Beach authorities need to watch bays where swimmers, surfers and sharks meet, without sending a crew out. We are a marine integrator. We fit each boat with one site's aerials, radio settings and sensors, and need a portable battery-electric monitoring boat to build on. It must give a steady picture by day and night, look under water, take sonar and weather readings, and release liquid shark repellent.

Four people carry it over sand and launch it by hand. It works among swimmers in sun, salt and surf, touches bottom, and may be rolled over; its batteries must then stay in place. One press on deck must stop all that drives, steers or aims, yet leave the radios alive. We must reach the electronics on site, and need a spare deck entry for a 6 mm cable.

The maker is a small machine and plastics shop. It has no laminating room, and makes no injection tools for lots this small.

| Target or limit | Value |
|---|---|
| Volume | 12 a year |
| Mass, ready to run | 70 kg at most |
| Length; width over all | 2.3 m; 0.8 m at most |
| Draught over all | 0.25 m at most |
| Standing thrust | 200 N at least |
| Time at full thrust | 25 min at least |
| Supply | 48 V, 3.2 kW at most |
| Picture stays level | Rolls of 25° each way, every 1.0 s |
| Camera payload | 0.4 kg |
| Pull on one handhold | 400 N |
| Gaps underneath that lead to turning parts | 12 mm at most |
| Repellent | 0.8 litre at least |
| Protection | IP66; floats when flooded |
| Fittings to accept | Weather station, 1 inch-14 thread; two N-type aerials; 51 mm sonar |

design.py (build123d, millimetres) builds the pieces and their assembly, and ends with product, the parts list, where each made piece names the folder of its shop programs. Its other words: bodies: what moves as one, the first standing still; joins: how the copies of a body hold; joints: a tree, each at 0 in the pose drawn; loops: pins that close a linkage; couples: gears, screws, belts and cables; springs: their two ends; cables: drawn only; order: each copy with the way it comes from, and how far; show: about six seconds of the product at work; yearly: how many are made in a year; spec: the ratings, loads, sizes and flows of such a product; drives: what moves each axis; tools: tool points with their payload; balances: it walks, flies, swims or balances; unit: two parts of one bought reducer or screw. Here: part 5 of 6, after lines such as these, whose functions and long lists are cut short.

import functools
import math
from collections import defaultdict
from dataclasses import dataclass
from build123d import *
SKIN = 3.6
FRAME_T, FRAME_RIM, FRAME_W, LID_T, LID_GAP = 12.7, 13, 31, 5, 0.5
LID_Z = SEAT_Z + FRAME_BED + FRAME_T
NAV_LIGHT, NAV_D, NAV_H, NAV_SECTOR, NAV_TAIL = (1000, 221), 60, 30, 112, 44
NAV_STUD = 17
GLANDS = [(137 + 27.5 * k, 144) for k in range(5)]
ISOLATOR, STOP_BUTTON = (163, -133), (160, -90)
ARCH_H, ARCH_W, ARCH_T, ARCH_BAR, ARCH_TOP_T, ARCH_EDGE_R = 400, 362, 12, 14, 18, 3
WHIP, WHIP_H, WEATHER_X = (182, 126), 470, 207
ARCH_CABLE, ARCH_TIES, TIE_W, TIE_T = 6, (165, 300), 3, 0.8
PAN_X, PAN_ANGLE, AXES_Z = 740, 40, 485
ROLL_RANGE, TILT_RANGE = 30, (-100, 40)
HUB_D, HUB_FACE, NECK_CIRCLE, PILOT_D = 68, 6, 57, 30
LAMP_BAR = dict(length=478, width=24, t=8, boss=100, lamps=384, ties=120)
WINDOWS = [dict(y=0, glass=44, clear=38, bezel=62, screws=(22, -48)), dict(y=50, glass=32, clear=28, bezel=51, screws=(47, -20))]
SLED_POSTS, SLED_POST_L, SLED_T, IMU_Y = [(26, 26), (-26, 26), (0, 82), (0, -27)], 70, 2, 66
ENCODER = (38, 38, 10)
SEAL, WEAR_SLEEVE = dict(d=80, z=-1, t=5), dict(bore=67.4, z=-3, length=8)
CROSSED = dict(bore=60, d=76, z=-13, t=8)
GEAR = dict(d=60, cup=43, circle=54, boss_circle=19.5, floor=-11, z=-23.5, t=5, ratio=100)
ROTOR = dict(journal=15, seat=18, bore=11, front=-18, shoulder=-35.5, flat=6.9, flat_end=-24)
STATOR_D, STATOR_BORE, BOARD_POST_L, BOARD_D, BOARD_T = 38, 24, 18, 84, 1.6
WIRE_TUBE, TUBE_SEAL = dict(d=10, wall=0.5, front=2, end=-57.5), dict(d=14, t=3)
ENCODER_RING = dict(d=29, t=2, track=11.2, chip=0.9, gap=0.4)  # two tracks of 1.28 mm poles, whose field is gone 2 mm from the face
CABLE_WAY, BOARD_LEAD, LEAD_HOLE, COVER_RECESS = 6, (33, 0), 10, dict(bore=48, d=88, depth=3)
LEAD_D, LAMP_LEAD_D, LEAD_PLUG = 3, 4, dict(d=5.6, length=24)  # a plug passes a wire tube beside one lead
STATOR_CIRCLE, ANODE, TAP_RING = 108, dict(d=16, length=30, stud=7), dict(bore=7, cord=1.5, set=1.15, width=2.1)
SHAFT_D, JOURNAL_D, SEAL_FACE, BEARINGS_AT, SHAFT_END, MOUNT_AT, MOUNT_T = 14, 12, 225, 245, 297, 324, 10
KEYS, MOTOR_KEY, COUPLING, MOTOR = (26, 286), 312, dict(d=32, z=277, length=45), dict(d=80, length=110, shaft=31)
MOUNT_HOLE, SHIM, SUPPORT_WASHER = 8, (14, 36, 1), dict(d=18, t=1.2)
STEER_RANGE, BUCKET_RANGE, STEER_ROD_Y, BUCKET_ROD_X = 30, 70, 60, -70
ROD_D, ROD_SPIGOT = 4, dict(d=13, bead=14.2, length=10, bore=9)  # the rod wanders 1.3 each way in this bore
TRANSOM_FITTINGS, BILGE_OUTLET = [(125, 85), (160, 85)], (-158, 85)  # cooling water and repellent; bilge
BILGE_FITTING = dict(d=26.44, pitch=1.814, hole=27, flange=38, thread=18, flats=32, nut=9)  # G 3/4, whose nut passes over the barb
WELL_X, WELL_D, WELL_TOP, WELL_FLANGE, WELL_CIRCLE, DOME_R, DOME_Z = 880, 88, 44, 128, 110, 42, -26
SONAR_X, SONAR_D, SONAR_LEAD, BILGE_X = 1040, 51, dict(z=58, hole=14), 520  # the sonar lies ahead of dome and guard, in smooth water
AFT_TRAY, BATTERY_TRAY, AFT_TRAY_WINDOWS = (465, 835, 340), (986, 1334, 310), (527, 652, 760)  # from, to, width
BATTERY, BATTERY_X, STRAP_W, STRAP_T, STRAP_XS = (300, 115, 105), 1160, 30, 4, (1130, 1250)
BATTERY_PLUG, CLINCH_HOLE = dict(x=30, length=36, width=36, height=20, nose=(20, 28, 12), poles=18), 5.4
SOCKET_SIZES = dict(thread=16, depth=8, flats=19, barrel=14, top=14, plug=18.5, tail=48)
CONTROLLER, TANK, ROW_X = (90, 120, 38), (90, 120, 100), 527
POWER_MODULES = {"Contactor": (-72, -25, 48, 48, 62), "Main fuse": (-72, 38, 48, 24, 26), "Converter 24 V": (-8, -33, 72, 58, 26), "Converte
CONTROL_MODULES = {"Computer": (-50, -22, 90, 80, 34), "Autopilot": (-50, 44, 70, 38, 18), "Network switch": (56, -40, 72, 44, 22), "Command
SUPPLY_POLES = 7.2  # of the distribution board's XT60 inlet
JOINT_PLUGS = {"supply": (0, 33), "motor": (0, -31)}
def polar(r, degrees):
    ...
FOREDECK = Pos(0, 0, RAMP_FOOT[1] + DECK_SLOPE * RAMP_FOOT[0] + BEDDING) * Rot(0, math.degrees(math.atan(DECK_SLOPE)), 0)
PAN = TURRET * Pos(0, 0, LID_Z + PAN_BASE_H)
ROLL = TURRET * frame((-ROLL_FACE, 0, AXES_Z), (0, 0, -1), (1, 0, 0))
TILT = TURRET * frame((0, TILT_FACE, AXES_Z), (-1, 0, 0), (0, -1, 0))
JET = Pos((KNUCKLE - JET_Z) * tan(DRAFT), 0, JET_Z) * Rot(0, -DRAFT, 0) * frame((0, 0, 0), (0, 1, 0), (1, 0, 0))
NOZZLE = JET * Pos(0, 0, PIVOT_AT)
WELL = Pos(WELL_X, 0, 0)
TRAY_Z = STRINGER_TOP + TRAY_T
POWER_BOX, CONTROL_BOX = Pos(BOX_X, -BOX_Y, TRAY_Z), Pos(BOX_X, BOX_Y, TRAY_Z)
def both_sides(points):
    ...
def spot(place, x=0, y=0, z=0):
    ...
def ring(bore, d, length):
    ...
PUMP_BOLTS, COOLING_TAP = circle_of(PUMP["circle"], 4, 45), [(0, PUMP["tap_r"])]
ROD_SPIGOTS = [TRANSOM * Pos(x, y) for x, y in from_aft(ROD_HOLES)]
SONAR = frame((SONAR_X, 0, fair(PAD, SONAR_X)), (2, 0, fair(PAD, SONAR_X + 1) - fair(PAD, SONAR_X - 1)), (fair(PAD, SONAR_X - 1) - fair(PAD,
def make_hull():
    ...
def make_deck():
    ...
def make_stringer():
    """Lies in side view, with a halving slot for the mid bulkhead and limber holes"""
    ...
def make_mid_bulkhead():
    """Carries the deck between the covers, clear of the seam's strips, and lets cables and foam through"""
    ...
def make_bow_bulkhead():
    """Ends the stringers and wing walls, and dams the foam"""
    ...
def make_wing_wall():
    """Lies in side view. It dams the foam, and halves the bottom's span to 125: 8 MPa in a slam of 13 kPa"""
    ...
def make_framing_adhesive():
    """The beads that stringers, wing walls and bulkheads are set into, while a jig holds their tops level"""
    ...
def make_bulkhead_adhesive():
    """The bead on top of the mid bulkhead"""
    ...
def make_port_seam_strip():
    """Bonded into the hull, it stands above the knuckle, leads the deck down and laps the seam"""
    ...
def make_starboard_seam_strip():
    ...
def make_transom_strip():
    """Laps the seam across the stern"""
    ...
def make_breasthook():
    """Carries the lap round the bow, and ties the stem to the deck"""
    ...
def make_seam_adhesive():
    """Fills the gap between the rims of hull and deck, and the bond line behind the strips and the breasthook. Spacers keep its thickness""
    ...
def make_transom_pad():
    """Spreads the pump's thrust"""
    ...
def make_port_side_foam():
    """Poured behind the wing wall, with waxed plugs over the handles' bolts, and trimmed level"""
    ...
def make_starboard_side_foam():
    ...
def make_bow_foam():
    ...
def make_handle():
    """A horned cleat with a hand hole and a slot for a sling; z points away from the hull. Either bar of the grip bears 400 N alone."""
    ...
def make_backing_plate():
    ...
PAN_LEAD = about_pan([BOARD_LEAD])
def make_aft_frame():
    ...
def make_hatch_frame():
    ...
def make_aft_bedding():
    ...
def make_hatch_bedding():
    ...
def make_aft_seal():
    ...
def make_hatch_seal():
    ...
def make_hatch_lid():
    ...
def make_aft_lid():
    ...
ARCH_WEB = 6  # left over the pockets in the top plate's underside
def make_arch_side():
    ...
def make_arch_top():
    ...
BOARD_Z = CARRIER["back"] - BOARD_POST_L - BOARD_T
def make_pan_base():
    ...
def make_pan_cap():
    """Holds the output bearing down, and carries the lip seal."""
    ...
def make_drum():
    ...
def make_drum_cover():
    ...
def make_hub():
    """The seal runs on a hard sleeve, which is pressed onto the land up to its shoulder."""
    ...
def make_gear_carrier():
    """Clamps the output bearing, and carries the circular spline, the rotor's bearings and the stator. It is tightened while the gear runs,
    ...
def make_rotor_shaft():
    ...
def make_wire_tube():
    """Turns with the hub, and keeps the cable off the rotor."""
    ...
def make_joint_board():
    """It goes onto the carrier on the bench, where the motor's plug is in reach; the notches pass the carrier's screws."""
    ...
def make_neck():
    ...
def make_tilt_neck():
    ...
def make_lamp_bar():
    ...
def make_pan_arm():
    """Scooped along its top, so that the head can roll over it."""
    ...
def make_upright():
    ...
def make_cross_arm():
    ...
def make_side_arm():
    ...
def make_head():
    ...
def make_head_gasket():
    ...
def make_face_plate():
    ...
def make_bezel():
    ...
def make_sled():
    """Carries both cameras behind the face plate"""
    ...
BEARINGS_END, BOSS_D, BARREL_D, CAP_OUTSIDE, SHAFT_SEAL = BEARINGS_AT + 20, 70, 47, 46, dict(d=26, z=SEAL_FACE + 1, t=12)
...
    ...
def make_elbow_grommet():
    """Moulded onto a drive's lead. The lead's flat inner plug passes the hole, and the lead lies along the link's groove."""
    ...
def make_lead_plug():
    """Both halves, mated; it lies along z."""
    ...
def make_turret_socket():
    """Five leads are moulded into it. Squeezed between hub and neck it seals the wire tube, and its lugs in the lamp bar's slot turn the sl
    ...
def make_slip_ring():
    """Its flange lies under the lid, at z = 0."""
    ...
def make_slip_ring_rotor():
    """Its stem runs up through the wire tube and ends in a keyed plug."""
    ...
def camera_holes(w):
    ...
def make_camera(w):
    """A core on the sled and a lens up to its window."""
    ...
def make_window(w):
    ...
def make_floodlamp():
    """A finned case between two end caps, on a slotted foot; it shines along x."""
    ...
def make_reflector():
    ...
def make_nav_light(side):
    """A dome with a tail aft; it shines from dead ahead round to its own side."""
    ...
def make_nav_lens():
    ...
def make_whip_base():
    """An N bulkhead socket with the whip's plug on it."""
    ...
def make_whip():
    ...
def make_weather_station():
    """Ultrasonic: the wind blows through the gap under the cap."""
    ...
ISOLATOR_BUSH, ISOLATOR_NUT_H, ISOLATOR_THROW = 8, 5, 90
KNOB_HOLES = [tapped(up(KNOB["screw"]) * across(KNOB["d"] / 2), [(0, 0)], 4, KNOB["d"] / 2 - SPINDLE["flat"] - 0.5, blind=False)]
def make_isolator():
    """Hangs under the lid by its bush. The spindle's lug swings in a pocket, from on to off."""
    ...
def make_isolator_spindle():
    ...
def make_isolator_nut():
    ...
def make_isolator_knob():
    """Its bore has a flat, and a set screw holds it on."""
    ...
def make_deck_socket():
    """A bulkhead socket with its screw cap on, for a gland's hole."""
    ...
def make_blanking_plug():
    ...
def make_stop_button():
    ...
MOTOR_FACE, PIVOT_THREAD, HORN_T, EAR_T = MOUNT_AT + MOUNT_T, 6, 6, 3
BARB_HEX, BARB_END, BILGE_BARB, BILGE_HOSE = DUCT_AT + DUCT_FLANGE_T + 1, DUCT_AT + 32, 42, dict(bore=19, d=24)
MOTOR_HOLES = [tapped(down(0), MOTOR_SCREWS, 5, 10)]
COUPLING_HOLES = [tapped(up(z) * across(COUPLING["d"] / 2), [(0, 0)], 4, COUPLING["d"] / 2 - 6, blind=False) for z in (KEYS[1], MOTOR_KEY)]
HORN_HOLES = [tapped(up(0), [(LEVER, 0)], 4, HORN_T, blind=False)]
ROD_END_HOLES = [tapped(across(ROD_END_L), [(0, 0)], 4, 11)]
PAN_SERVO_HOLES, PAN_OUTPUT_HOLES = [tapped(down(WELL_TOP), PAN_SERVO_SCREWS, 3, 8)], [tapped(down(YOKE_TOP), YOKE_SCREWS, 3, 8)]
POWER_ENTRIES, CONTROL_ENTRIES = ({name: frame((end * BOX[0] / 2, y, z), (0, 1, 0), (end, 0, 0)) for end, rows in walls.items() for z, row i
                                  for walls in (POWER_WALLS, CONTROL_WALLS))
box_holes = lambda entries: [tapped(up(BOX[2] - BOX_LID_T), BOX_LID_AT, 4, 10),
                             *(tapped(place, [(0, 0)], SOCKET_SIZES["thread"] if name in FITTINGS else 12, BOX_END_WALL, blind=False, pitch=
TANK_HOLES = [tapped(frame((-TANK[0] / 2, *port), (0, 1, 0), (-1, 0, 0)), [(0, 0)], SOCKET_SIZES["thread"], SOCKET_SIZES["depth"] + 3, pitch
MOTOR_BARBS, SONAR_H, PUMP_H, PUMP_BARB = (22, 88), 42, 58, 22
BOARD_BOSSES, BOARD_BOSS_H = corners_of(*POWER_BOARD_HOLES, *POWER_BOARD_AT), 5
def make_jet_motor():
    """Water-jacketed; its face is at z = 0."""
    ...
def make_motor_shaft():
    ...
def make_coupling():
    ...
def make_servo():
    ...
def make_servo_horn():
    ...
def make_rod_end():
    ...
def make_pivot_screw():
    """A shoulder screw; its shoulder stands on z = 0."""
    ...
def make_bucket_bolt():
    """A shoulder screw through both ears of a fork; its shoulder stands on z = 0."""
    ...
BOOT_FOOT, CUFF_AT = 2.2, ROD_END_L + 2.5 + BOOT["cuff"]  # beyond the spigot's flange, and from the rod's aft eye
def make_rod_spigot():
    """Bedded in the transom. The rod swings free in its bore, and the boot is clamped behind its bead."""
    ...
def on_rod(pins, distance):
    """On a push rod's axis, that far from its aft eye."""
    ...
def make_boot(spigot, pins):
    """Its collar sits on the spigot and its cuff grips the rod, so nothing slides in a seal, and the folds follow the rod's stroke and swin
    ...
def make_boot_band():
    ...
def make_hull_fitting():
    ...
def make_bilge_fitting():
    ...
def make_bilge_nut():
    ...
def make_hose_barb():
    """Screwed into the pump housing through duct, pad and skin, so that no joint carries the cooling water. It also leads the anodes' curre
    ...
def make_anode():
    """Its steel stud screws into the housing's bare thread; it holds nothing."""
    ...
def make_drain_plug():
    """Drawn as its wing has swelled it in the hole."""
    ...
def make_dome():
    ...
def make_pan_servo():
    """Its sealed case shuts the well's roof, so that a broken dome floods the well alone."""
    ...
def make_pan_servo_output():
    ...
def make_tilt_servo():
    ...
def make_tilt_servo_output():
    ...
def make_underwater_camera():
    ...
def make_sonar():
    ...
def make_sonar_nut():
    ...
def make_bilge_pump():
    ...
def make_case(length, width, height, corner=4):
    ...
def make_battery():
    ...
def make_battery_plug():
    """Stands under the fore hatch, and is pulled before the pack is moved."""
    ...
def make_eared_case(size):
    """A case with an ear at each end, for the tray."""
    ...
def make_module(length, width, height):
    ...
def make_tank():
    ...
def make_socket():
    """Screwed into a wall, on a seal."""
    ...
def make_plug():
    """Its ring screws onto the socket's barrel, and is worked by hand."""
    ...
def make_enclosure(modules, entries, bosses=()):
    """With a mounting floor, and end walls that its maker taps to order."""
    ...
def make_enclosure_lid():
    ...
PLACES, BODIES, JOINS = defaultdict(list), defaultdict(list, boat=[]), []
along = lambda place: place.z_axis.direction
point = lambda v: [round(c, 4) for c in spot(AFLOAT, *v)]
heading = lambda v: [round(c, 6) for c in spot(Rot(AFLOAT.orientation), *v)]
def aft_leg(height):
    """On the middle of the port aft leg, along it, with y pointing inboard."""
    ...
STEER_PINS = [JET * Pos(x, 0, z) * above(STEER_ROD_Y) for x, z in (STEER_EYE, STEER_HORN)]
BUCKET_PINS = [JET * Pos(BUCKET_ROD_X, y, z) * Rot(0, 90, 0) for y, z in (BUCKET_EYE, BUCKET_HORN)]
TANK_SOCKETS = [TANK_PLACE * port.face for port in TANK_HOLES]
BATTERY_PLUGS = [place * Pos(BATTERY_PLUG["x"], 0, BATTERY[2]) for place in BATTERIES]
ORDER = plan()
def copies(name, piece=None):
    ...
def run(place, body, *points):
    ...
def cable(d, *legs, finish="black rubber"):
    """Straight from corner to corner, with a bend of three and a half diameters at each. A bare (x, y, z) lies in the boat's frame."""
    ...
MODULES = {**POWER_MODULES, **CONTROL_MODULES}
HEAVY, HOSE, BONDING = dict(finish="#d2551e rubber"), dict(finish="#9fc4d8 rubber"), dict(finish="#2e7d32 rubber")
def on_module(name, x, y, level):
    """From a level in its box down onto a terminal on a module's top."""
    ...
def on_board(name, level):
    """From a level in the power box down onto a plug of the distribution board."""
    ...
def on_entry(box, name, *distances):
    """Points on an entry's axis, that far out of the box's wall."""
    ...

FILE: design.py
def box_wiring():
    """Inside the boxes, in their own frames: the links between modules, and from the back of each socket to its terminal."""
    power, control = (lambda *points, box=box: run(box, "boat", *points) for box in (POWER_BOX, CONTROL_BOX))
    back = lambda name, run_in, box=POWER_BOX: on_entry(box, name, -SOCKET_SIZES["depth"], -run_in)
    contactor = lambda y, z: (MODULES["Contactor"][0] + MODULES["Contactor"][2] / 2 - 8, y, z)
    splice = on_entry(CONTROL_BOX, "arch", -SOCKET_SIZES["depth"], -22)
    return [
        cable(9, back("isolator feed", 48), power((-62, 36, 72), on_module("Main fuse", 8, -2, 0)[1]), **HEAVY),
        cable(9, back("isolator return", 20), **HEAVY),
        cable(5, back("charge", 28), power(on_module("Main fuse", -8, -8, 0)[1])),
        cable(4, back("stop", 36), power((-45, 18, 58), *on_board("stop", 58))),
        cable(6, back("turret", 33), power((50, 20, 86), *on_board("turret", 86))),
        cable(LEAD_D, back("pan", 33), power(*on_board("pan", 74))),
        cable(4, power(contactor(-34, 56), *on_module("Converter 24 V", 0, -1, 56))),
        cable(4, power(contactor(-44, 63), *on_module("Converter 12 V", 0, -11, 63))),
        # The 24 V rail and its return, a single core to each pole of the inlet
        *(cable(4, power(*on_module("Converter 24 V", pole - 8, 11, 52)[::-1], *((x + pole, y, z) for x, y, z in on_board("supply", 52)))) for pole in (-SUPPLY_POLES / 2, SUPPLY_POLES / 2)),
        cable(3, power(contactor(-6, 63), *on_board("contactor", 63))),
        *(cable(3, control(*on_module("Computer", 30, y, 56)[::-1], *on_module(name, -20, 0, 56))) for name, y in (("Network switch", -20), ("Command radio", 14), ("Video radio", 34))),
        cable(3, control(*on_module("Computer", 0, 32, 56)[::-1], *on_module("Autopilot", 0, -8, 56))),
        # The underwater turret's 12 V runs from the computer through its relay and back; the coil's two cores come with the monitor lead
        cable(2, control(*on_module("Computer", 30, -2, 50)[::-1], *on_module("Turret relay", 0, -8, 50))),
        cable(2, control(*on_module("Autopilot", 25, -2, 52)[::-1], *on_module("Turret relay", 0, 8, 52))),
        cable(4, back("Ethernet", 24, CONTROL_BOX), control(*on_module("Network switch", 4, -4, 86))),
        # The arch's cable parts here into both aerial leads and the weather station's cores
        *(cable(2, splice, control(*on_module(name, x, y, 86))) for name, x, y in (("Command radio", 0, 8), ("Video radio", 0, 8), ("Computer", -20, 12))),
    ]


def lid_lines():
    """From the aft cover to their plugs. Each lies in a loose bight that lets the cover rise 250, where a hand reaches every plug."""
    tail = lambda name, straight, box=POWER_BOX: on_entry(box, name, SOCKET_SIZES["tail"] + straight, SOCKET_SIZES["tail"])
    under_lid = lambda x, y, depth, drop=34: [("boat", Vector(x, y, LID_Z - depth - d)) for d in (0, drop)]
    on_leg = lambda height: run(aft_leg(height), "boat", (0, (ARCH_T + ARCH_CABLE) / 2 + 0.03, 0))
    slip_ring, roof = LID_T + SLIP_RING_L, LID_Z + ARCH_H - ARCH_WEB
    pan_board = run(PAN, "boat", (JOINT_PLUGS["supply"][0] + 3, JOINT_PLUGS["supply"][1], BOARD_Z - 1.5), (*polar(35, 62), BOARD_Z - 5.5), (*BOARD_LEAD, BOARD_Z - 2))
    return [
        cable(9, under_lid(ISOLATOR[0] - 11, ISOLATOR[1] + 11, LID_T + 40), (200, -114, 42), (415, -106, 42), tail("isolator feed", 90), **HEAVY),
        cable(9, under_lid(ISOLATOR[0] + 11, ISOLATOR[1] - 6, LID_T + 40), (205, -136, 42), (425, -130, 42), tail("isolator return", 100), **HEAVY),
        cable(4, under_lid(*STOP_BUTTON, 30, 22), (190, -98, 150), (230, -92, 22), (425, -82, 22), (462, -82, 137), tail("stop", 70)),
        cable(5, under_lid(*GLANDS[1], 12), (160, 10, 205), (290, 60, 222), (430, 0, 195), tail("charge", 70)),
        cable(9, under_lid(*GLANDS[2], 12, 39), (430, 160, 200), (430, 97, 200), (330, 97, 200), run(TANK_SOCKETS[0], "boat", (0, 0, 152), (0, 0, SOCKET_SIZES["tail"])), **HOSE),
        cable(6, under_lid(PAN_X + 3, -4, slip_ring, 23), (670, -40, 182), (670, -100, 186), (780, -100, 195), (892, -66, 202), tail("turret", 24)),
        cable(4, under_lid(PAN_X + 3, 4, slip_ring, 20), (670, 40, 185), (670, 90, 186), (886, 38, 196), tail("Ethernet", 18, CONTROL_BOX)),
        cable(LEAD_D, pan_board, (*PAN_LEAD[0], 215), (650, 30, 215), (650, -38, 215), (884, -38, 196), tail("pan", 16)),
        # Up the arch: one white composite cable, with both aerial leads and the weather station's cores
        cable(ARCH_CABLE, tail("arch", 24, CONTROL_BOX)[::-1], (892, 168, 190), (400, 172, 222), (190, 170, 216), (*GLANDS[0], 212), (*GLANDS[0], LID_Z + 44), on_leg(125), on_leg(ARCH_H - 55),
              (*WHIP, roof - 32), (*WHIP, roof - 8), finish="white rubber"),
        cable(5, (WEATHER_X, 0, LID_Z + ARCH_H - ARCH_TOP_T), (WEATHER_X, 6, roof - 30), (WEATHER_X, 62, roof - 42), (WHIP[0] + 6, WHIP[1] - 20, roof - 16), (WHIP[0], WHIP[1] - 8, roof - 5)),
        cable(3, (WHIP[0], 8 - WHIP[1], roof - 5), (WHIP[0], -70, roof - 14), (WHIP[0], 70, roof - 14), (WHIP[0], WHIP[1] - 8, roof - 5)),
    ]


def boat_cables():
    power, control = (lambda *points, box=box: run(box, "boat", *points) for box in (POWER_BOX, CONTROL_BOX))
    into = lambda name, outside, inside, box=POWER_BOX: on_entry(box, name, outside, -inside)
    between_boxes = lambda name, bow: [*into(name, bow, 22)[::-1], *into(name, bow, 22, CONTROL_BOX)]
    in_jet = lambda *points: run(JET, "boat", *points)
    pole = lambda k, way, x: run(BATTERY_PLUGS[k], "boat", *((at, way * BATTERY_PLUG["poles"] / 2, BATTERY_PLUG["height"] / 2) for at in (-BATTERY_PLUG["length"] / 2, x - BATTERY_X - BATTERY_PLUG["x"])))
    motor_end, controller_top, controller_side = MOTOR_FACE + MOTOR["length"], TRAY_Z + CONTROLLER[2], ROW_EARS[0][1] + CONTROLLER[1] / 2
    fuse_end = MODULES["Main fuse"][0] + MODULES["Main fuse"][2] / 2 - 8
    return [
        # 48 V: battery plugs to the fuse, contactor to the controller, controller to the motor
        *(cable(10, pole(k, -1, 950), into(name, 52, 24), power((40, y, 44), (0, y, 44), (-36, y, 28), (fuse_end, y, 28)), **HEAVY) for k, name, y in ((0, "port battery", 44), (1, "starboard battery", 32))),
        cable(10, (ROW_X + 5, -98, controller_top), into("controller", 40, 20), **HEAVY),
        # and the black returns: each battery to the controller, and on to the stud from which the converters are fed
        *(cable(9, pole(k, 1, 980), (935, y, z), (890, 0, z), (ROW_X + 22, 0, z), (ROW_X + 22, controller_side, z)) for k, y, z in ((0, 40, 97), (1, -30, 85))),
        cable(4, (ROW_X + 25, -126, controller_top), into("return", 36, 20)),
        *(cable(6, (ROW_X - 35, controller_side, 89 + 7 * k), (ROW_X - 35, -4, 89 + 7 * k), in_jet((-4, 7 * k, motor_end)), **HEAVY) for k in range(3)),
        cable(3, (ROW_X - 38, -40, controller_top), (ROW_X - 38, -40, 144), in_jet((0, 26, motor_end + 12), (0, 26, motor_end))),
        # from box to box
        cable(4, power(*on_module("Converter 12 V", 8, 17, 65)[::-1]), between_boxes("12 V", 52), control((40, 20, 65), *on_module("Computer", 14, 26, 65))),
        cable(4, power(*on_board("autopilot", 65)[::-1]), between_boxes("autopilot", 44), control((20, -14, 76), (-30, 20, 76), *on_module("Autopilot", 18, 0, 76))),
        cable(3, power(*on_board("monitor", 65)[::-1], (25, -28, 65), (70, -28, 65)), between_boxes("monitor", 60), control(*on_module("Autopilot", 24, -12, 66))),
        cable(3, power(*on_board("radio", 65)[::-1]), between_boxes("radio", 35), control(*on_module("Command radio", 18, -10, 72))),
        # 24 V loads
        cable(4, run(STEER_SERVO, "boat", (SERVO["x"][1], 0, -35), (80, 0, -35)), (230, 85, 100), (462, 70, 100), (470, 22, 100), (500, 22, 110), (560, 22, 158), into("steering", 40, 40), power(*on_board("steering", 86))),
        cable(4, run(BUCKET_SERVO, "boat", (SERVO["x"][1], 0, -11), (140, 0, -11)), into("bucket", 300, 64), power((-15, 24, 62), *on_board("bucket", 62))),
        cable(3, (BILGE_X + 17, -10, SKIN + PUMP_H), (BILGE_X + 17, -10, 100), (560, -10, 116), into("bilge pump", 34, 52), power((-40, 44, 52), (20, 40, 54), *on_board("bilge pump", 54))),
        cable(3, (ROW_X + 29, ROW_EARS[2][1] - TANK[1] / 2, 124), (ROW_X + 29, 0, 124), into("dosing pump", 34, 56), power((-30, 44, 70), (40, 38, 80), *on_board("dosing pump", 80))),
        *(cable(3, run(FOREDECK, "boat", (x, y, -NAV_STUD), (x, y, -42)), (x, math.copysign(100, y), 193), (935, math.copysign(100, y), 200), *over, into(name, 60, 24), power(*on_board("lights", 86)))
          for (x, y), name, over in zip(both_sides([NAV_LIGHT]), ("port light", "starboard light"), ([(920, -85, 200)], []))),
        # signals and 12 V loads
        cable(4, (WELL_X, 16, WELL_TOP + 26), (WELL_X, 16, 90), into("underwater turret", 60, 24, CONTROL_BOX), control((70, 24, 48), (20, 24, 48), (-5, 8, 48), (-13, 4, 36))),
        cable(2, run(WELL, "underwater pan", (0, 0, YOKE_TOP), (0, 0, 22), (16, 0, 18), (16, 26, 10), (0, 26, 0), (0, 26, DOME_Z + 11))),
        cable(1.5, run(WELL, "underwater pan", (0, 0, YOKE_TOP), (0, 0, 22), (-16, 0, 18), (-16, -28, 10), (0, -28, 0), (0, -28, DOME_Z), (0, -20, DOME_Z)), run(WELL, "underwater tilt", (0, 6 - YOKE_GAP / 2, DOME_Z))),
        cable(4, run(SONAR, "boat", (0, 0, SONAR_H)), (SONAR_X, 0, SONAR_LEAD["z"]), (945, 0, SONAR_LEAD["z"]), (925, 50, 80), into("sonar", 80, 24, CONTROL_BOX), control((60, 34, 40), (10, 32, 40), (-13, 14, 30))),
        cable(3, (BILGE_X + 55, 0, SKIN + 10), (BILGE_X + 55, 0, 40), (AFT_TRAY_WINDOWS[1], 8, 40), (AFT_TRAY_WINDOWS[1], 8, 116), (866, 8, 116), into("leak probe", 46, 24, CONTROL_BOX),
              control((10, -14, 44), (2, 20, 60), *on_module("Autopilot", 14, 14, 62))),
        cable(3, (ROW_X + 38, controller_side, 106), (ROW_X + 38, 0, 108), (856, 0, 108), into("throttle", 36, 24, CONTROL_BOX), control((70, -28, 56), (0, -28, 68), (-60, 0, 68), *on_module("Autopilot", -14, 0, 68))),
        # water: pump tapping, controller, motor jacket, overboard; repellent; bilge. An ear clamp holds each end on its barb; the clamps are not drawn
        cable(9, in_jet((*COOLING_TAP[0], BARB_END), (*COOLING_TAP[0], 90)), (250, -25, 150), (ROW_X - 25, -55, 150), (ROW_X - 25, -55, controller_top), **HOSE),
        cable(9, (ROW_X - 5, -42, controller_top), (ROW_X - 5, -38, 160), in_jet((0, 84, MOTOR_FACE + MOTOR_BARBS[1]), (0, MOTOR["d"] / 2 + 12, MOTOR_FACE + MOTOR_BARBS[1])), **HOSE),
        cable(9, in_jet((0, MOTOR["d"] / 2 + 12, MOTOR_FACE + MOTOR_BARBS[0]), (0, 88, MOTOR_FACE + MOTOR_BARBS[0]), (*TRANSOM_FITTINGS[0], 190), (*TRANSOM_FITTINGS[0], 28)), **HOSE),
        cable(9, run(TANK_SOCKETS[1], "boat", (0, 0, SOCKET_SIZES["tail"]), (0, 0, 90)), in_jet((*TRANSOM_FITTINGS[1], 190), (*TRANSOM_FITTINGS[1], 28)), **HOSE),
        cable(BILGE_HOSE["d"], (BILGE_X, 0, SKIN + PUMP_H + PUMP_BARB), (BILGE_X, 0, 212), (400, BILGE_OUTLET[0], 200), in_jet((*BILGE_OUTLET, 200), (*BILGE_OUTLET, BILGE_BARB)), **HOSE),
        # bonding: the anodes' current runs from the pump housing through the barb to the bearing carrier and the camera well
        cable(2.5, in_jet((4, COOLING_TAP[0][1], BARB_HEX + 2), (22, 62, BARB_HEX + 14), (40, 44, 200), (44, 0, SEAL_FACE + 4), (BOSS_D / 2, 0, SEAL_FACE + 4)), **BONDING),
        cable(2.5, in_jet((BOSS_D / 2, 0, SEAL_FACE + 4), (47, 0, SEAL_FACE + 4), (47, 50, SEAL_FACE + 60), (47, 40, motor_end)), (455, 46, 50), (WELL_X - 70, 46, 50), (WELL_X - 56, 0, 32), (WELL_X - WELL_D / 2, 0, 32), **BONDING),
    ]


if __name__ == "__main__":
    assembly = Compound(children=[
        *copies("Hull", make_hull()),  # Hull
        *copies("Pump seat", make_pump_seat()),  # Pump seat
        *copies("Transom pad", make_transom_pad()),  # Transom pad
        *copies("Duct", make_duct()),  # Duct
        *copies("Hose barb", make_hose_barb()),  # Hose barb
        *copies("Stringer", make_stringer()),  # Stringer
        *copies("Wing wall", make_wing_wall()),  # Wing wall
        *copies("Mid bulkhead", make_mid_bulkhead()),  # Mid bulkhead
        *copies("Bow bulkhead", make_bow_bulkhead()),  # Bow bulkhead
        *copies("Bow foam", make_bow_foam()),  # Bow foam
        *copies("Port side foam", make_port_side_foam()),  # Port side foam
        *copies("Starboard side foam", make_starboard_side_foam()),  # Starboard side foam
        *copies("Port seam strip", make_port_seam_strip()),  # Port seam strip
        *copies("Starboard seam strip", make_starboard_seam_strip()),  # Starboard seam strip
        *copies("Transom strip", make_transom_strip()),  # Transom strip
        *copies("Breasthook", make_breasthook()),  # Breasthook
        *copies("Framing adhesive", make_framing_adhesive()),  # Framing adhesive
        *copies("Seam adhesive", make_seam_adhesive()),  # Seam adhesive
        *copies("Bulkhead adhesive", make_bulkhead_adhesive()),  # Bulkhead adhesive

        *copies("Handle", make_handle()),  # Handle
        *copies("Backing plate", make_backing_plate()),  # Backing plate
        *copies("Hull fitting", make_hull_fitting()),  # Hull fitting
        *copies("Bilge fitting", make_bilge_fitting()),  # Bilge fitting
        *copies("Bilge nut", make_bilge_nut()),  # Bilge nut
        *copies("Drain plug", make_drain_plug()),  # Drain plug
        *copies("Bearing carrier", make_bearing_carrier()),  # Bearing carrier
        *copies("Shaft seal", ring(SHAFT_D - 0.2, SHAFT_SEAL["d"], SHAFT_SEAL["t"])),  # Shaft seal
        *copies("Shaft", make_shaft()),  # Shaft
        *copies("Support washer", ring(JOURNAL_D + 0.05, SUPPORT_WASHER["d"], SUPPORT_WASHER["t"])),  # Support washer
        *copies("Thrust bearing outer ring", make_race(JOURNAL_D, 32, 10, True)),  # Thrust bearing outer ring
        *copies("Thrust bearing inner ring", make_race(JOURNAL_D, 32, 10, False)),  # Thrust bearing inner ring
        *copies("Bearing cap", make_bearing_cap()),  # Bearing cap
        *copies("Key", make_key()),  # Key
        *copies("Coupling", make_coupling()),  # Coupling
        *copies("Motor mount", make_motor_mount()),  # Motor mount
        *copies("Bell housing", make_bell_housing()),  # Bell housing
        *copies("Mount shim", make_mount_shim()),  # Mount shim
        *copies("Large washer M5", ring(*LARGE_WASHER)),  # Large washer M5
        *copies("Jet motor", make_jet_motor()),  # Jet motor
        *copies("Jet motor shaft", make_motor_shaft()),  # Jet motor shaft
        *copies("Pump housing", make_pump_housing()),  # Pump housing
        *copies("Wear ring", make_wear_ring()),  # Wear ring
        *copies("Impeller", make_impeller()),  # Impeller
        *copies("Stator", make_stator()),  # Stator
        *copies("Tail bush", make_tail_bush()),  # Tail bush
        *copies("Anode", make_anode()),  # Anode
        *copies("Grate", make_grate()),  # Grate
        *copies("Nozzle", make_nozzle()),  # Nozzle
        *copies("Pivot screw", make_pivot_screw()),  # Pivot screw
        *copies("Steering bracket", make_steering_bracket()),  # Steering bracket
        *copies("Servo", make_servo()),  # Servo
        *copies("Servo horn", make_servo_horn()),  # Servo horn
        *copies("Rod spigot", make_rod_spigot()),  # Rod spigot
        *copies("Steering boot", make_boot(ROD_SPIGOTS[0], STEER_PINS)),  # Steering boot
        *copies("Bucket boot", make_boot(ROD_SPIGOTS[1], BUCKET_PINS)),  # Bucket boot
        *copies("Boot band", make_boot_band()),  # Boot band
        *copies("Push rod", make_push_rod()),  # Push rod
        *copies("Rod end", make_rod_end()),  # Rod end
        *copies("Bucket", make_bucket()),  # Bucket
        *copies("Bucket bolt", make_bucket_bolt()),  # Bucket bolt
        *copies("Bucket bracket", make_bucket_bracket()),  # Bucket bracket
        *copies("Well", make_well()),  # Well
        *copies("Pan servo", make_pan_servo()),  # Pan servo
        *copies("Pan servo output", make_pan_servo_output()),  # Pan servo output
        *copies("Yoke", make_yoke()),  # Yoke
        *copies("Underwater camera", make_underwater_camera()),  # Underwater camera
        *copies("Hollow dowel", ring(CAMERA_PIN["bore"], CAMERA_PIN["d"] + 0.02, CAMERA_PIN["length"])),  # Hollow dowel
        *copies("Tilt servo", make_tilt_servo()),  # Tilt servo
        *copies("Tilt servo output", make_tilt_servo_output()),  # Tilt servo output
        *copies("Well ring", make_well_ring()),  # Well ring
        *copies("Dome", make_dome()),  # Dome
        *copies("Dome ring", make_dome_ring()),  # Dome ring
        *copies("Dome guard", make_dome_guard()),  # Dome guard
        *copies("Sonar", make_sonar()),  # Sonar
        *copies("Sonar nut", make_sonar_nut()),  # Sonar nut
        *copies("Bilge pump", make_bilge_pump()),  # Bilge pump
        *copies("Leak probe", make_case(14, 24, 10)),  # Leak probe
        *copies("Equipment tray", make_equipment_tray()),  # Equipment tray
        *copies("Battery tray", make_battery_tray()),  # Battery tray
        *copies("Battery stop", make_battery_stop()),  # Battery stop
        *copies("Motor controller", make_eared_case(CONTROLLER)),  # Motor controller
        *copies("Repellent tank", make_tank()),  # Repellent tank
        *copies("Hose socket", make_socket()),  # Hose socket
        *copies("Hose plug", make_plug()),  # Hose plug
        *copies("Power socket", make_socket()),  # Power socket
        *copies("Power plug", make_plug()),  # Power plug
        *copies("Panel socket", make_socket()),  # Panel socket
        *copies("Panel plug", make_plug()),  # Panel plug
        *copies("Power box", make_enclosure(POWER_MODULES, POWER_ENTRIES, BOARD_BOSSES)),  # Power box
        *copies("Contactor", make_module(*POWER_MODULES["Contactor"][2:])),  # Contactor
        *copies("Main fuse", make_module(*POWER_MODULES["Main fuse"][2:])),  # Main fuse
        *copies("Converter 24 V", make_module(*POWER_MODULES["Converter 24 V"][2:])),  # Converter 24 V
        *copies("Converter 12 V", make_module(*POWER_MODULES["Converter 12 V"][2:])),  # Converter 12 V
        *copies("Distribution board", make_power_board()),  # Distribution board
        *copies("Enclosure lid", make_enclosure_lid()),  # Enclosure lid
        *copies("Control box", make_enclosure(CONTROL_MODULES, CONTROL_ENTRIES)),  # Control box
        *copies("Computer", make_module(*CONTROL_MODULES["Computer"][2:])),  # Computer
        *copies("Autopilot", make_module(*CONTROL_MODULES["Autopilot"][2:])),  # Autopilot
        *copies("Network switch", make_module(*CONTROL_MODULES["Network switch"][2:])),  # Network switch
        *copies("Command radio", make_module(*CONTROL_MODULES["Command radio"][2:])),  # Command radio
        *copies("Video radio", make_module(*CONTROL_MODULES["Video radio"][2:])),  # Video radio
        *copies("Turret relay", make_module(*CONTROL_MODULES["Turret relay"][2:])),  # Turret relay
        *copies("Deck", make_deck()),  # Deck
        *copies("Aft bedding", make_aft_bedding()),  # Aft bedding
        *copies("Hatch bedding", make_hatch_bedding()),  # Hatch bedding
        *copies("Sealing screw M3x25", make_standard("Countersunk screw M3x25")),  # Sealing screw M3x25
        *copies("Flange nut M3", make_flange_nut()),  # Flange nut M3
        *copies("Aft frame", make_aft_frame()),  # Aft frame
        *copies("Hatch frame", make_hatch_frame()),  # Hatch frame
        *copies("Navigation light", make_nav_light(1)),  # Navigation light
        *copies("Starboard navigation light", make_nav_light(-1)),  # Starboard navigation light
        *copies("Navigation light lens", make_nav_lens()),  # Navigation light lens
        *copies("Battery", make_battery()),  # Battery
        *copies("Battery plug", make_battery_plug()),  # Battery plug
        *copies("Battery strap", make_battery_strap()),  # Battery strap
        *copies("Aft seal", make_aft_seal()),  # Aft seal
        *copies("Aft lid", make_aft_lid()),  # Aft lid
        *copies("Lid grommet", make_grommet(LEAD_HOLE, LID_T, LEAD_D)),  # Lid grommet
        *copies("Blanking plug", make_blanking_plug()),  # Blanking plug
        *copies("Breather", make_blanking_plug()),  # Breather
        *copies("Charge socket", make_deck_socket()),  # Charge socket
        *copies("Filler", make_deck_socket()),  # Filler
        *copies("Isolator", make_isolator()),  # Isolator
        *copies("Isolator spindle", make_isolator_spindle()),  # Isolator spindle
        *copies("Isolator nut", make_isolator_nut()),  # Isolator nut
        *copies("Isolator knob", make_isolator_knob()),  # Isolator knob
        *copies("Stop button", make_stop_button()),  # Stop button
        *copies("Pan base", make_pan_base()),  # Pan base
        *copies("Pan cap", make_pan_cap()),  # Pan cap
        *copies("Output bearing outer ring", make_race(CROSSED["bore"], CROSSED["d"], CROSSED["t"], True)),  # Output bearing outer ring
        *copies("Output bearing inner ring", make_race(CROSSED["bore"], CROSSED["d"], CROSSED["t"], False)),  # Output bearing inner ring
        *copies("Lip seal", make_lip_seal()),  # Lip seal
        *copies("Hub", make_hub()),  # Hub
        *copies("Wear sleeve", ring(WEAR_SLEEVE["bore"], HUB_D, WEAR_SLEEVE["length"])),  # Wear sleeve
        *copies("Retaining ring", make_retaining_ring()),  # Retaining ring
        *copies("Wire tube", make_wire_tube()),  # Wire tube
        *copies("Flexspline", make_flexspline()),  # Flexspline
        *copies("Gear carrier", make_gear_carrier()),  # Gear carrier
        *copies("Circular spline", make_circular_spline()),  # Circular spline
        *copies("Rotor bearing outer ring", make_race(15, 24, 5, True)),  # Rotor bearing outer ring
        *copies("Rotor bearing inner ring", make_race(15, 24, 5, False)),  # Rotor bearing inner ring
        *copies("Motor stator", ring(STATOR_BORE, STATOR_D, MAGNET_L + 0.5)),  # Motor stator
        *copies("Rotor shaft", make_rotor_shaft()),  # Rotor shaft
        *copies("Motor rotor", ring(ROTOR["seat"] + 0.04, STATOR_BORE - 0.8, MAGNET_L)),  # Motor rotor
        *copies("Rotor encoder ring", ring(ROTOR["journal"] + 0.04, ENCODER_RING["d"], ENCODER_RING["t"])),  # Rotor encoder ring
        *copies("Wave generator", make_wave_generator()),  # Wave generator
        *copies("Board standoff", make_standoff(BOARD_POST_L)),  # Board standoff
        *copies("Joint board", make_joint_board()),  # Joint board
        *copies("Output encoder ring", ring(WIRE_TUBE["d"] + 0.04, ENCODER_RING["d"], ENCODER_RING["t"])),  # Output encoder ring
        *copies("Drum", make_drum()),  # Drum
        *copies("Drum cover", make_drum_cover()),  # Drum cover
        *copies("Cover grommet", make_elbow_grommet()),  # Cover grommet
        *copies("Tube seal", make_tube_seal()),  # Tube seal
        *copies("Tilt neck", make_tilt_neck()),  # Tilt neck
        *copies("Lead seal", make_lead_seal()),  # Lead seal
        *copies("Head", make_head()),  # Head
        *copies("Video encoder", make_case(*ENCODER, 2)),  # Video encoder
        *copies("Head gasket", make_head_gasket()),  # Head gasket
        *copies("Face plate", make_face_plate()),  # Face plate
        *copies("Thermal window", make_window(WINDOWS[0])),  # Thermal window
        *copies("Day window", make_window(WINDOWS[1])),  # Day window
        *copies("Bezel", make_bezel()),  # Bezel
        *copies("Sled standoff", make_standoff(SLED_POST_L)),  # Sled standoff
        *copies("Sled", make_sled()),  # Sled
        *copies("Thermal camera", make_camera(WINDOWS[0])),  # Thermal camera
        *copies("Day camera", make_camera(WINDOWS[1])),  # Day camera
        *copies("Inertial unit", make_case(18, 18, 6, 2)),  # Inertial unit
        *copies("Side arm", make_side_arm()),  # Side arm
        *copies("Neck", make_neck()),  # Neck
        *copies("Cross arm", make_cross_arm()),  # Cross arm
        *copies("Upright", make_upright()),  # Upright
        *copies("Lamp bar", make_lamp_bar()),  # Lamp bar
        *copies("Turret socket", make_turret_socket()),  # Turret socket
        *copies("Lead plug", make_lead_plug()),  # Lead plug
        *copies("Lamp cable tie", make_cable_tie(LAMP_BAR["width"], LAMP_BAR["t"], LAMP_LEAD_D)),  # Lamp cable tie
        *copies("Pan arm", make_pan_arm()),  # Pan arm
        *copies("Floodlamp", make_floodlamp()),  # Floodlamp
        *copies("Floodlamp reflector", make_reflector()),  # Floodlamp reflector
        *copies("Slip ring", make_slip_ring()),  # Slip ring
        *copies("Slip ring rotor", make_slip_ring_rotor()),  # Slip ring rotor
        *copies("Arch top", make_arch_top()),  # Arch top
        *copies("Arch side", make_arch_side()),  # Arch side
        *copies("Weather station", make_weather_station()),  # Weather station
        *copies("Whip base", make_whip_base()),  # Whip base
        *copies("Whip", make_whip()),  # Whip
        *copies("Arch cable tie", make_cable_tie(ARCH_BAR, ARCH_T, ARCH_CABLE)),  # Arch cable tie
        *copies("Sealing screw M6x16", make_standard("Countersunk screw M6x16")),  # Sealing screw M6x16
        *copies("Hatch seal", make_hatch_seal()),  # Hatch seal
        *copies("Hatch lid", make_hatch_lid()),  # Hatch lid
        *copies("Bolt M8x20"),  # Bolt M8x20
        *copies("Bolt M8x25"),  # Bolt M8x25
        *copies("Button screw M3x12"),  # Button screw M3x12
        *copies("Button screw M3x16"),  # Button screw M3x16
        *copies("Button screw M3x6"),  # Button screw M3x6
        *copies("Button screw M3x8"),  # Button screw M3x8
        *copies("Button screw M4x12"),  # Button screw M4x12
        *copies("Button screw M4x16"),  # Button screw M4x16
        *copies("Button screw M4x20"),  # Button screw M4x20
        *copies("Cap screw M3x10"),  # Cap screw M3x10
        *copies("Cap screw M3x12"),  # Cap screw M3x12
        *copies("Cap screw M3x20"),  # Cap screw M3x20
        *copies("Cap screw M4x12"),  # Cap screw M4x12
        *copies("Cap screw M4x16"),  # Cap screw M4x16
        *copies("Cap screw M5x16"),  # Cap screw M5x16
        *copies("Cap screw M5x20"),  # Cap screw M5x20
        *copies("Cap screw M5x25"),  # Cap screw M5x25
        *copies("Cap screw M6x30"),  # Cap screw M6x30
        *copies("Clinch nut M4"),  # Clinch nut M4
        *copies("Countersunk screw M3x10"),  # Countersunk screw M3x10
        *copies("Countersunk screw M4x12"),  # Countersunk screw M4x12
        *copies("Countersunk screw M4x14"),  # Countersunk screw M4x14
        *copies("Countersunk screw M4x18"),  # Countersunk screw M4x18
        *copies("Countersunk screw M4x25"),  # Countersunk screw M4x25
        *copies("Dowel 4x12"),  # Dowel 4x12
        *copies("Gland M12"),  # Gland M12
        *copies("Gland M16"),  # Gland M16
        *copies("Insert M4x8"),  # Insert M4x8
        *copies("Insert M6x10"),  # Insert M6x10
        *copies("Insert M8x12"),  # Insert M8x12
        *copies("Lock nut M10x1"),  # Lock nut M10x1
        *copies("Lock nut M6"),  # Lock nut M6
        *copies("Lock nut M8"),  # Lock nut M8
        *copies("O-ring 123x2"),  # O-ring 123x2
        *copies("O-ring 12x2"),  # O-ring 12x2
        *copies("O-ring 25x2"),  # O-ring 25x2
        *copies("O-ring 29x1.5"),  # O-ring 29x1.5
        *copies("O-ring 38x2"),  # O-ring 38x2
        *copies("O-ring 41x1.5"),  # O-ring 41x1.5
        *copies("O-ring 41x2"),  # O-ring 41x2
        *copies("O-ring 7x1.5"),  # O-ring 7x1.5
        *copies("O-ring 85x2"),  # O-ring 85x2
        *copies("O-ring 88x2"),  # O-ring 88x2
        *copies("O-ring 93x2"),  # O-ring 93x2
        *copies("Set screw M4x8"),  # Set screw M4x8
        *copies("Tapping screw 2.2x9.5"),  # Tapping screw 2.2x9.5
        *copies("Tapping screw 2.9x9.5"),  # Tapping screw 2.9x9.5
        *copies("Tapping screw 4.2x13"),  # Tapping screw 4.2x13
        *copies("Tapping screw 4.2x16"),  # Tapping screw 4.2x16
        *copies("Tapping screw 4.2x25"),  # Tapping screw 4.2x25
        *copies("Tapping screw 4.2x9.5"),  # Tapping screw 4.2x9.5
        *copies("Thin nut M12x1"),  # Thin nut M12x1
        *copies("Thin nut M4"),  # Thin nut M4
        *copies("Washer M5"),  # Washer M5
    ])

# ================================================================ Product
BLUE, BLACK, PALE, STEEL = "#2b3a55 anodised aluminium", "#17181b anodised aluminium", "#e4e5e2 plastic", "stainless steel"
ALLOY, SHEET, ACETAL, MARINE = "aluminium 6061-T6", "aluminium 5052-H32", "acetal (POM)", "stainless steel 316"
MADE = {
    ("ASA", PALE): ["Hull", "Deck", "Stringer", "Mid bulkhead", "Bow bulkhead", "Transom pad", "Pump seat", "Wing wall", "Port seam strip", "Starboard seam strip", "Transom strip"],
    ("PA12", "#1b1c1f plastic"): ["Breasthook", "Handle", "Duct", "Stator", "Nozzle", "Bucket", "Steering bracket", "Bucket bracket", "Yoke", "Well ring", "Dome guard"],
    ("rubber EPDM", "black rubber"): ["Head gasket"],
    ("rubber CR", "black rubber"): ["Aft bedding", "Hatch bedding"],
    (ALLOY, BLUE): ["Aft frame", "Aft lid", "Hatch frame", "Hatch lid", "Arch side", "Arch top", "Drum", "Neck", "Hub", "Pan arm", "Upright", "Cross arm", "Side arm", "Head", "Face plate"],
    (ALLOY, BLACK): ["Pan base", "Pan cap", "Drum cover", "Tilt neck", "Lamp bar", "Pump housing", "Bearing carrier", "Bearing cap", "Well", "Dome ring"],
    (ALLOY, "aluminium"): ["Gear carrier", "Motor mount", "Bell housing"],
    (SHEET, "aluminium"): ["Backing plate", "Equipment tray", "Battery tray", "Battery strap", "Battery stop", "Sled", "Mount shim"],
    (ACETAL, "black plastic"): ["Bezel", "Wear ring"],
    ("phosphor bronze", "bronze"): ["Tail bush"],
    (MARINE, STEEL): ["Shaft", "Impeller", "Grate", "Push rod", "Rotor shaft", "Wire tube"],
    ("FR4", "green plastic"): ["Joint board", "Distribution board"],
}


def male(d, pitch, start, end):
    return {"male": True, "d": d, "pitch": pitch, "from": [0, 0, start], "to": [0, 0, end]}


def female(d, pitch, start, end):
    return {**male(d, pitch, start, end), "male": False}


def threads(patterns):
    return [{"male": False, "d": h.thread[0], "pitch": h.thread[1], "from": [round(v, 3) for v in spot(place)], "to": [round(v, 3) for v in spot(place, z=-h.thread[2])]} for h in patterns for place in h.places()]


def bought(what, finish, grams, *tapped_or_threaded, **more):
    return {"bought": what, "finish": finish, "grams": grams, **({"threads": list(tapped_or_threaded)} if tapped_or_threaded else {}), **more}


STRAIN_WAVE, OUTPUT_BEARING, THRUST_BEARING = "strain wave reducer component set, size 17, 100:1", "crossed roller bearing 60 x 76 x 8, sealed on both sides", "stainless angular contact ball bearing 7201-2RS, 12 x 32 x 10"
ROTOR_BEARING = "ball bearing 6802-2RS, 15 x 24 x 5, light-contact seals"
NONIUS = "absolute nonius encoder disc 29 x 2, 32 and 31 pole pairs, ferrite on a stainless carrier"
JOINT_MOTOR = "frameless brushless motor 38 mm, 24 V, 0.1 N m, 0.055 N m/A, 2 ohm winding with thermistor"
JET_MOTOR, RUDDER_SERVO = "water-cooled brushless motor 48 V 3 kW 6000 rpm with Hall sensors", "waterproof servo 24 V 7 N m, 300:1, with 45 mm horn"
PAN_SERVO, TILT_SERVO, SLIP_RING = "hollow-shaft bus servo 12 V 0.4 N m with slip ring, in a sealed case", "micro bus servo 12 V 0.15 N m, 280 degrees", "capsule slip ring 22 mm, 8 ways of 5 A and 10 signal ways, Ethernet"
MAIN_SWITCH, FOAM, CABLE_TIE = "battery isolator switch 48 V 100 A with detent, IP67", "two-part polyurethane pouring resin for flotation, which cures rigid and closed-cell at 32 kg/m3", "cable tie 3 mm"
FLOODLAMP, NAV_LAMP, AERIAL = "LED floodlamp 24 V 18 W, IP67", "LED navigation side light 24 V 1 W, IP67", "fibreglass whip antenna with N bulkhead socket"
standoff = lambda length, grams: bought(f"hexagon standoff M3 x {length}, male-female", "brass", grams, male(3, 0.5, 0, -STANDOFF_STUD), female(3, 0.5, length, length - STANDOFF_BORE))
socket = lambda *words: bought(*words, male(SOCKET_SIZES["thread"], 1.5, 0, -SOCKET_SIZES["depth"]), male(SOCKET_SIZES["barrel"], 1, SOCKET_SIZES["top"], 4))
plug = lambda *words: bought(*words, female(SOCKET_SIZES["barrel"], 1, 5, SOCKET_SIZES["top"]))
BOUGHT = {
    "Output bearing outer ring": bought(OUTPUT_BEARING, "steel", 48), "Output bearing inner ring": bought(OUTPUT_BEARING, "steel", 42),
    "Rotor bearing outer ring": bought(ROTOR_BEARING, "steel", 4), "Rotor bearing inner ring": bought(ROTOR_BEARING, "steel", 3),
    "Lip seal": bought("twin-lip shaft seal 68 x 80 x 5 with an outward water lip, rubber-cased", "black rubber", 9, material="rubber NBR"),
    "Wear sleeve": bought("shaft wear sleeve 68 x 8, stainless with a hard ceramic coat, plunge-ground", STEEL, 4, material=MARINE),
    "Retaining ring": bought("circlip (snap ring) for a 60 mm shaft", STEEL, 7, flexible=True),
    "Circular spline": bought(STRAIN_WAVE, "steel", 52, *threads(SPLINE_HOLES)), "Flexspline": bought(STRAIN_WAVE, "steel", 20), "Wave generator": bought(STRAIN_WAVE, "steel", 42),
    "Motor stator": bought(JOINT_MOTOR, "copper", 40), "Motor rotor": bought(JOINT_MOTOR, "steel", 10),
    "Rotor encoder ring": bought(f"{NONIUS}, bore 15", "dark grey plastic", 5), "Output encoder ring": bought(f"{NONIUS}, bore 10", "dark grey plastic", 6),
    "Board standoff": standoff(BOARD_POST_L, 3), "Sled standoff": standoff(SLED_POST_L, 14),
    "Slip ring": bought(SLIP_RING, "black plastic", 45), "Slip ring rotor": bought(SLIP_RING, "black plastic", 10),
    "Turret socket": bought("moulded splitter socket, 18 ways to five leads, IP67", "black rubber", 9, material="TPE"), "Lead plug": bought("keyed inline plug and socket 5.6 mm, 4 ways of 3 A, IP67", "black plastic", 2),
    "Lamp cable tie": bought(CABLE_TIE, "black plastic", 0.3, material="PA6", flexible=True), "Arch cable tie": bought(CABLE_TIE, "black plastic", 0.3, material="PA6", flexible=True),
    "Video encoder": bought("two-channel video encoder 24 V 3 W, with 12 V and 5 V outputs, serial input and single-pair Ethernet", "aluminium", 25),
    "Thermal window": bought("germanium window 44 x 3", "#2c2733 paint", 24, material="glass"), "Day window": bought("coated glass window 32 x 3", "clear", 6, material="glass"),
    "Thermal camera": bought("thermal camera core 12 V 2 W with 35 mm lens", BLACK, 190, *threads([camera_holes(WINDOWS[0])])),
    "Day camera": bought("zoom camera block 12 V 4 W", BLACK, 170, *threads([camera_holes(WINDOWS[1])])),
    "Inertial unit": bought("inertial sensor 5 V", "black plastic", 6),
    "Floodlamp": bought(FLOODLAMP, BLACK, 370), "Floodlamp reflector": bought(FLOODLAMP, "chrome", 20),
    **dict.fromkeys(("Navigation light", "Starboard navigation light"), bought(NAV_LAMP, "chrome", 85, male(10, 1, 0, -NAV_STUD))), "Navigation light lens": bought(NAV_LAMP, "#30343a plastic", 9),
    "Cover grommet": bought("elbow grommet for a 10 mm hole, moulded on its lead", "black rubber", 1, material="rubber EPDM"), "Lid grommet": bought("split sealing grommet for a 10 mm hole", "black rubber", 1, material="rubber EPDM"),
    "Aft seal": bought("O-ring of 2 mm cord, 2,140 long", "black rubber", 8, material="rubber EPDM"), "Hatch seal": bought("O-ring of 2 mm cord, 1,735 long", "black rubber", 6, material="rubber EPDM"),
    "Sealing screw M6x16": bought("countersunk sealing screw M6 x 16, with a ring under its head", STEEL, 4, male(6, 1, -3.7, -16)),
    "Sealing screw M3x25": bought("countersunk sealing screw M3 x 25, with a ring under its head", STEEL, 1.4, male(3, 0.5, -1.9, -25)),
    "Blanking plug": bought("blanking plug for a 6 mm gland", "black plastic", 1), "Breather": bought("membrane breather for a 6 mm gland, IP67", "black plastic", 1),
    "Tube seal": bought("shaft seal 10 x 14 x 3", "black rubber", 1, material="rubber NBR"), "Lead seal": bought("split cable sealing insert for a 12 mm bore", "black rubber", 1, material="silicone"),
    "Whip base": bought(AERIAL, "nickel", 70, male(15.875, 1.058, 0, -14)), "Whip": bought(AERIAL, "white plastic", 130),
    "Weather station": bought("ultrasonic weather station with compass and satellite receiver, 12 V 1 W", "white plastic", 330, male(25.4, 1.814, 0, -ARCH_TOP_T)),
    "Isolator": bought(MAIN_SWITCH, "black plastic", 110, male(20, 1, 0, ISOLATOR_BUSH)), "Isolator spindle": bought(MAIN_SWITCH, STEEL, 14),
    "Isolator nut": bought("sealing panel nut M20 x 1", "black plastic", 3, female(20, 1, 0, ISOLATOR_NUT_H)), "Isolator knob": bought("knob 30 mm for an 8 mm spindle with a flat", "black plastic", 22, *threads(KNOB_HOLES)),
    "Charge socket": bought("M12 power socket 63 V 16 A with cap, IP67", "black plastic", 14, male(12, 1.5, 0, -8)), "Filler": bought("self-sealing bulkhead coupling for 6 mm hose, with cap", "black plastic", 8, male(12, 1.5, 0, -8)),
    "Stop button": bought("latching stop button 24 V 3 A, IP67", BLACK, 25, male(16, 1, 0, -10)),
    "Jet motor": bought(JET_MOTOR, "aluminium", 2160, *threads(MOTOR_HOLES)), "Jet motor shaft": bought(JET_MOTOR, "steel", 37),
    "Thrust bearing outer ring": bought(THRUST_BEARING, STEEL, 25), "Thrust bearing inner ring": bought(THRUST_BEARING, STEEL, 12),
    "Shaft seal": bought("cartridge face seal 14 x 26 x 12", "black rubber", 14, material="rubber FKM"),
    "Coupling": bought("jaw coupling 32 x 45, keyed bores of 10, 12 N m", "aluminium", 80, *threads(COUPLING_HOLES)),
    "Key": bought("parallel key DIN 6885 A 3 x 3 x 16", STEEL, 1), "Anode": bought("zinc pencil anode 16 x 30 with M6 stud", "zinc", 42, male(6, 1, 0, -ANODE["stud"])),
    "Support washer": bought("hardened support washer DIN 988 12 x 18 x 1.2", STEEL, 1.3), "Large washer M5": bought("heavy washer DIN 7349 M5", STEEL, 2.4),
    "Flange nut M3": bought("flange lock nut M3", STEEL, 0.8, female(3, 0.5, 0, FLANGE_NUT_H)),
    **{name: bought(FOAM, "#d9c98a plastic", grams, material="resin") for name, grams in (("Port side foam", 500), ("Starboard side foam", 500), ("Bow foam", 230))},  # 38 litres: flooded, the boat displaces 73 and floats
    "Framing adhesive": bought("gap-filling methacrylate bonding resin, for bond lines of 1 to 10", PALE, 85, material="resin"),
    **{name: bought("marine polyurethane bonding resin, for bond lines of 1 to 5, which cures elastic", PALE, grams, material="TPU") for name, grams in (("Seam adhesive", 300), ("Bulkhead adhesive", 7))},
    "Servo": bought(RUDDER_SERVO, BLACK, 210), "Servo horn": bought(RUDDER_SERVO, "aluminium", 18, *threads(HORN_HOLES)),
    "Rod end": bought("rod end M4, bore 5", STEEL, 9, *threads(ROD_END_HOLES)), "Pivot screw": bought("shoulder screw 5 x 7, M4", STEEL, 3, male(4, 0.7, 0, -PIVOT_THREAD)),
    "Rod spigot": bought("through-hull push rod spigot, bore 9", STEEL, 13, male(12, 1, -3, -12)), "Boot band": bought("ear clamp 15 mm", STEEL, 1, flexible=True),
    **dict.fromkeys(("Steering boot", "Bucket boot"), bought("bellows boot for a 4 mm push rod and a 13 mm spigot, 60 of stroke", "black rubber", 6, material="rubber EPDM")),
    "Bilge fitting": bought("through-hull fitting G 3/4 for 19 mm hose", "black plastic", 14, male(BILGE_FITTING["d"], BILGE_FITTING["pitch"], -2, -BILGE_FITTING["thread"])),
    "Bilge nut": bought("flanged backing nut G 3/4", "black plastic", 5, female(BILGE_FITTING["d"], BILGE_FITTING["pitch"], 0, BILGE_FITTING["nut"])),
    "Bucket bolt": bought("shoulder screw 8 x 20, M6", STEEL, 15, male(6, 1, 0, -BUCKET_BOLT["thread"]), material=MARINE),
    "Hose barb": bought("long hose barb 6 mm, M6 x 0.75", STEEL, 7, male(6, 0.75, 1, -7)), "Hull fitting": bought("through-hull fitting for 6 mm hose", STEEL, 16, male(12, 1, -3, -12)), "Drain plug": bought("expanding drain plug 14 mm", "black rubber", 5, material="rubber EPDM"),
    "Dome": bought("flanged polycarbonate dome 84 x 5", "clear", 105, material="PC"),
    "Pan servo": bought(PAN_SERVO, BLACK, 90, *threads(PAN_SERVO_HOLES)), "Pan servo output": bought(PAN_SERVO, "aluminium", 14, *threads(PAN_OUTPUT_HOLES)),
    "Tilt servo": bought(TILT_SERVO, "black plastic", 11), "Tilt servo output": bought(TILT_SERVO, "steel", 2),
    "Underwater camera": bought("low-light board camera 12 V 2 W", BLACK, 30), "Hollow dowel": bought("hollow dowel 4 x 13", STEEL, 1),
    "Sonar": bought("through-hull sonar transducer 12 V 3 W, 51 mm", "black plastic", 450, male(SONAR_D, 2.117, 0, SONAR_H - 6)), "Sonar nut": bought("hull nut 2 inch, 12 threads", "black plastic", 30, female(SONAR_D, 2.117, 0, 14)),
    "Bilge pump": bought("bilge pump 24 V 1 A, 30 litres a minute, with non-return valve and snap-off strainer base", "white plastic", 230), "Leak probe": bought("leak probe 5 V", "black plastic", 8),
    "Motor controller": bought("water-cooled brushless motor controller 48 V 150 A", "aluminium", 620),
    "Repellent tank": bought("repellent tank, a 0.9 litre bag in its case, with dosing pump 24 V 1 A, filled", "white plastic", 1150, *threads(TANK_HOLES)),
    "Battery": bought("sealed lithium battery 48 V 750 Wh with protection board, thermistor and 60 A fuse", "black plastic", 5000),
    "Battery plug": bought("keyed touch-proof battery plug, 2 poles, 60 V 90 A", "#d2551e plastic", 45),
    # The boxes pass the heat of their modules to the tray: 15 W and 26 W, which warm them 10 and 16 K
    **{name: bought("die-cast aluminium enclosure 216 x 140 x 104, IP67", "aluminium", 950, *threads(box_holes(entries))) for name, entries in (("Power box", POWER_ENTRIES), ("Control box", CONTROL_ENTRIES))},
    "Power socket": socket("single-pole touch-proof panel socket M16, 60 V 120 A, keyed, IP67", "#d2551e plastic", 18), "Power plug": plug("single-pole plug 60 V 120 A, keyed, IP67", "#d2551e plastic", 26),
    "Panel socket": socket("circular panel socket M16, 16 A, each with its own insert and key, IP67", "black plastic", 9), "Panel plug": plug("circular plug M16, 16 A, each with its own insert and key, IP67", "black plastic", 14),
    "Hose socket": socket("self-sealing hose coupling, bulkhead half M16", "white plastic", 5), "Hose plug": plug("self-sealing hose coupling, half for 6 mm hose", "white plastic", 9),
    "Enclosure lid": bought("enclosure cover 216 x 140 with gasket", "clear", 140, material="PC"),
    "Contactor": bought("contactor 48 V 150 A, coil 24 V with economiser, 1.7 W, with precharge resistor and return stud", "black plastic", 190), "Main fuse": bought("fuse 100 A 58 V in its holder, with a 15 A charge fuse and blocking diode", "black plastic", 75),
    "Converter 24 V": bought("baseplate-cooled DC converter 48 V to 24 V 20 A, 94%, fused", "aluminium", 210), "Converter 12 V": bought("baseplate-cooled DC converter 48 V to 12 V 10 A, 93%, fused", "aluminium", 140),
    "Computer": bought("fanless vision computer 12 V 15 W", "aluminium", 280), "Autopilot": bought("autopilot with inertial sensors 5 V 2 W", "black plastic", 45),
    "Network switch": bought("Ethernet switch 12 V 3 W with a single-pair port", "black plastic", 70), "Command radio": bought("command radio 12 V 4 W with a fail-safe run output", "aluminium", 55), "Video radio": bought("video radio 12 V 8 W", "aluminium", 80),
    "Turret relay": bought("slim relay 6 A with a 24 V coil, in a case with two ears", "black plastic", 15),
}
PIECES = {**{name: {"folder": name.lower().replace(" ", "_"), "material": material, "finish": finish} for (material, finish), names in MADE.items() for name in names}, **BOUGHT}
for name in PLACES:
    kind, _, size = name.rpartition(" ")
    if kind in STANDARDS:
        PIECES[name] = {"bought": f"{STANDARDS[kind]} {size}", "finish": {"O-ring": "black rubber", "Gland": "black plastic"}.get(kind, STEEL)}
    if kind == "Insert":  # sea water takes the zinc out of brass ones
        PIECES[name]["material"] = MARINE


def hinge(name, on, place, span=None, moves=None, **more):
    return {"name": name, "type": "hinge", "on": on, "moves": moves or name, "at": point(place.position), "axis": heading(along(place)), **({"range": span} if span else {}), **more}


def pin(bodies, place):
    return {"between": bodies, "at": point(place.position), "axis": heading(along(place))}


GIMBAL = (("pan", "boat", PAN, None), ("roll", "pan", ROLL, [-ROLL_RANGE, ROLL_RANGE]), ("tilt", "roll", TILT, list(TILT_RANGE)))
product = {
    "name": "Portable uncrewed monitoring boat",
    "yearly": 12,
    "balances": True,
    "pieces": PIECES,
    "bodies": dict(BODIES),
    # "glue" under handles, backing plates, lights, well, dome guard, sonar, pump housing, rod spigots and hull fittings is bedding sealant, which also fills their screw holes, and under the bilge pump holds its strainer base only
    # "glue" on the foam is its own grip as it cures, and on reflectors and lenses it is how the lamps are sold
    # The rotor bearings are pressed lightly and also held by retaining compound, as their aluminium seat opens when warm
    # "press" on inserts is heat-setting, on grommets a lip that snaps through, on boots their stretch over the spigot's bead, on the drain plug its swelling,
    #   on blanking plugs and breather the grip of the gland's nut, on plugs the grip of their socket, and on the tilt servo's output a spline
    # Every screw and plain nut in metal, and each handle bolt, is set in medium thread locker, which also seals the threads that pass through the drum covers; no join names it
    # Anodes and barb go in dry, and the screws of lids and battery straps are greased
    "joins": JOINS,

    "joints": [
        *(hinge(*axis) for axis in GIMBAL),
        *(hinge(f"{name} rotor", on, place) for name, on, place, _ in GIMBAL),
        hinge("impeller", "boat", JET),
        hinge("steering servo", "boat", STEER_SERVO, [-STEER_RANGE, STEER_RANGE], "steering horn"),
        hinge("steering rod", "steering horn", STEER_PINS[1], [-45, 45]),
        hinge("steering", "boat", NOZZLE * above(1), [-STEER_RANGE - 2, STEER_RANGE + 2]),
        hinge("bucket servo", "boat", BUCKET_SERVO, [0, BUCKET_RANGE], "bucket horn"),
        hinge("bucket rod", "bucket horn", BUCKET_PINS[1], [-85, 5]),
        hinge("bucket", "boat", NOZZLE * across(-1), [-2, BUCKET_RANGE + 2]),
        hinge("isolator", "boat", Pos(*ISOLATOR, LID_Z), [0, ISOLATOR_THROW], holds_by=["Isolator spindle-1", "Isolator-1"]),
        hinge("underwater pan", "boat", WELL),
        hinge("underwater tilt", "underwater pan", UNDER_TILT, [-50, 230]),
    ],
    "loops": [pin(["steering rod", "steering"], STEER_PINS[0]), pin(["bucket rod", "bucket"], BUCKET_PINS[0])],
    # Each boot stretches between its spigot and its rod
    "springs": [{"copy": f"{what.capitalize()} boot-1", "from": ["boat", point(spot(spigot, z=ROD_SPIGOT["length"]))], "to": [f"{what} rod", point(on_rod(pins, CUFF_AT))]}
                for what, spigot, pins in zip(("steering", "bucket"), ROD_SPIGOTS, (STEER_PINS, BUCKET_PINS))],
    "couples": [{"follows": f"{name} rotor", "drive": name, "ratio": -GEAR["ratio"], "between": [f"Wave generator-{k}", f"Flexspline-{k}"], "unit": True} for k, (name, *_) in enumerate(GIMBAL, 1)],
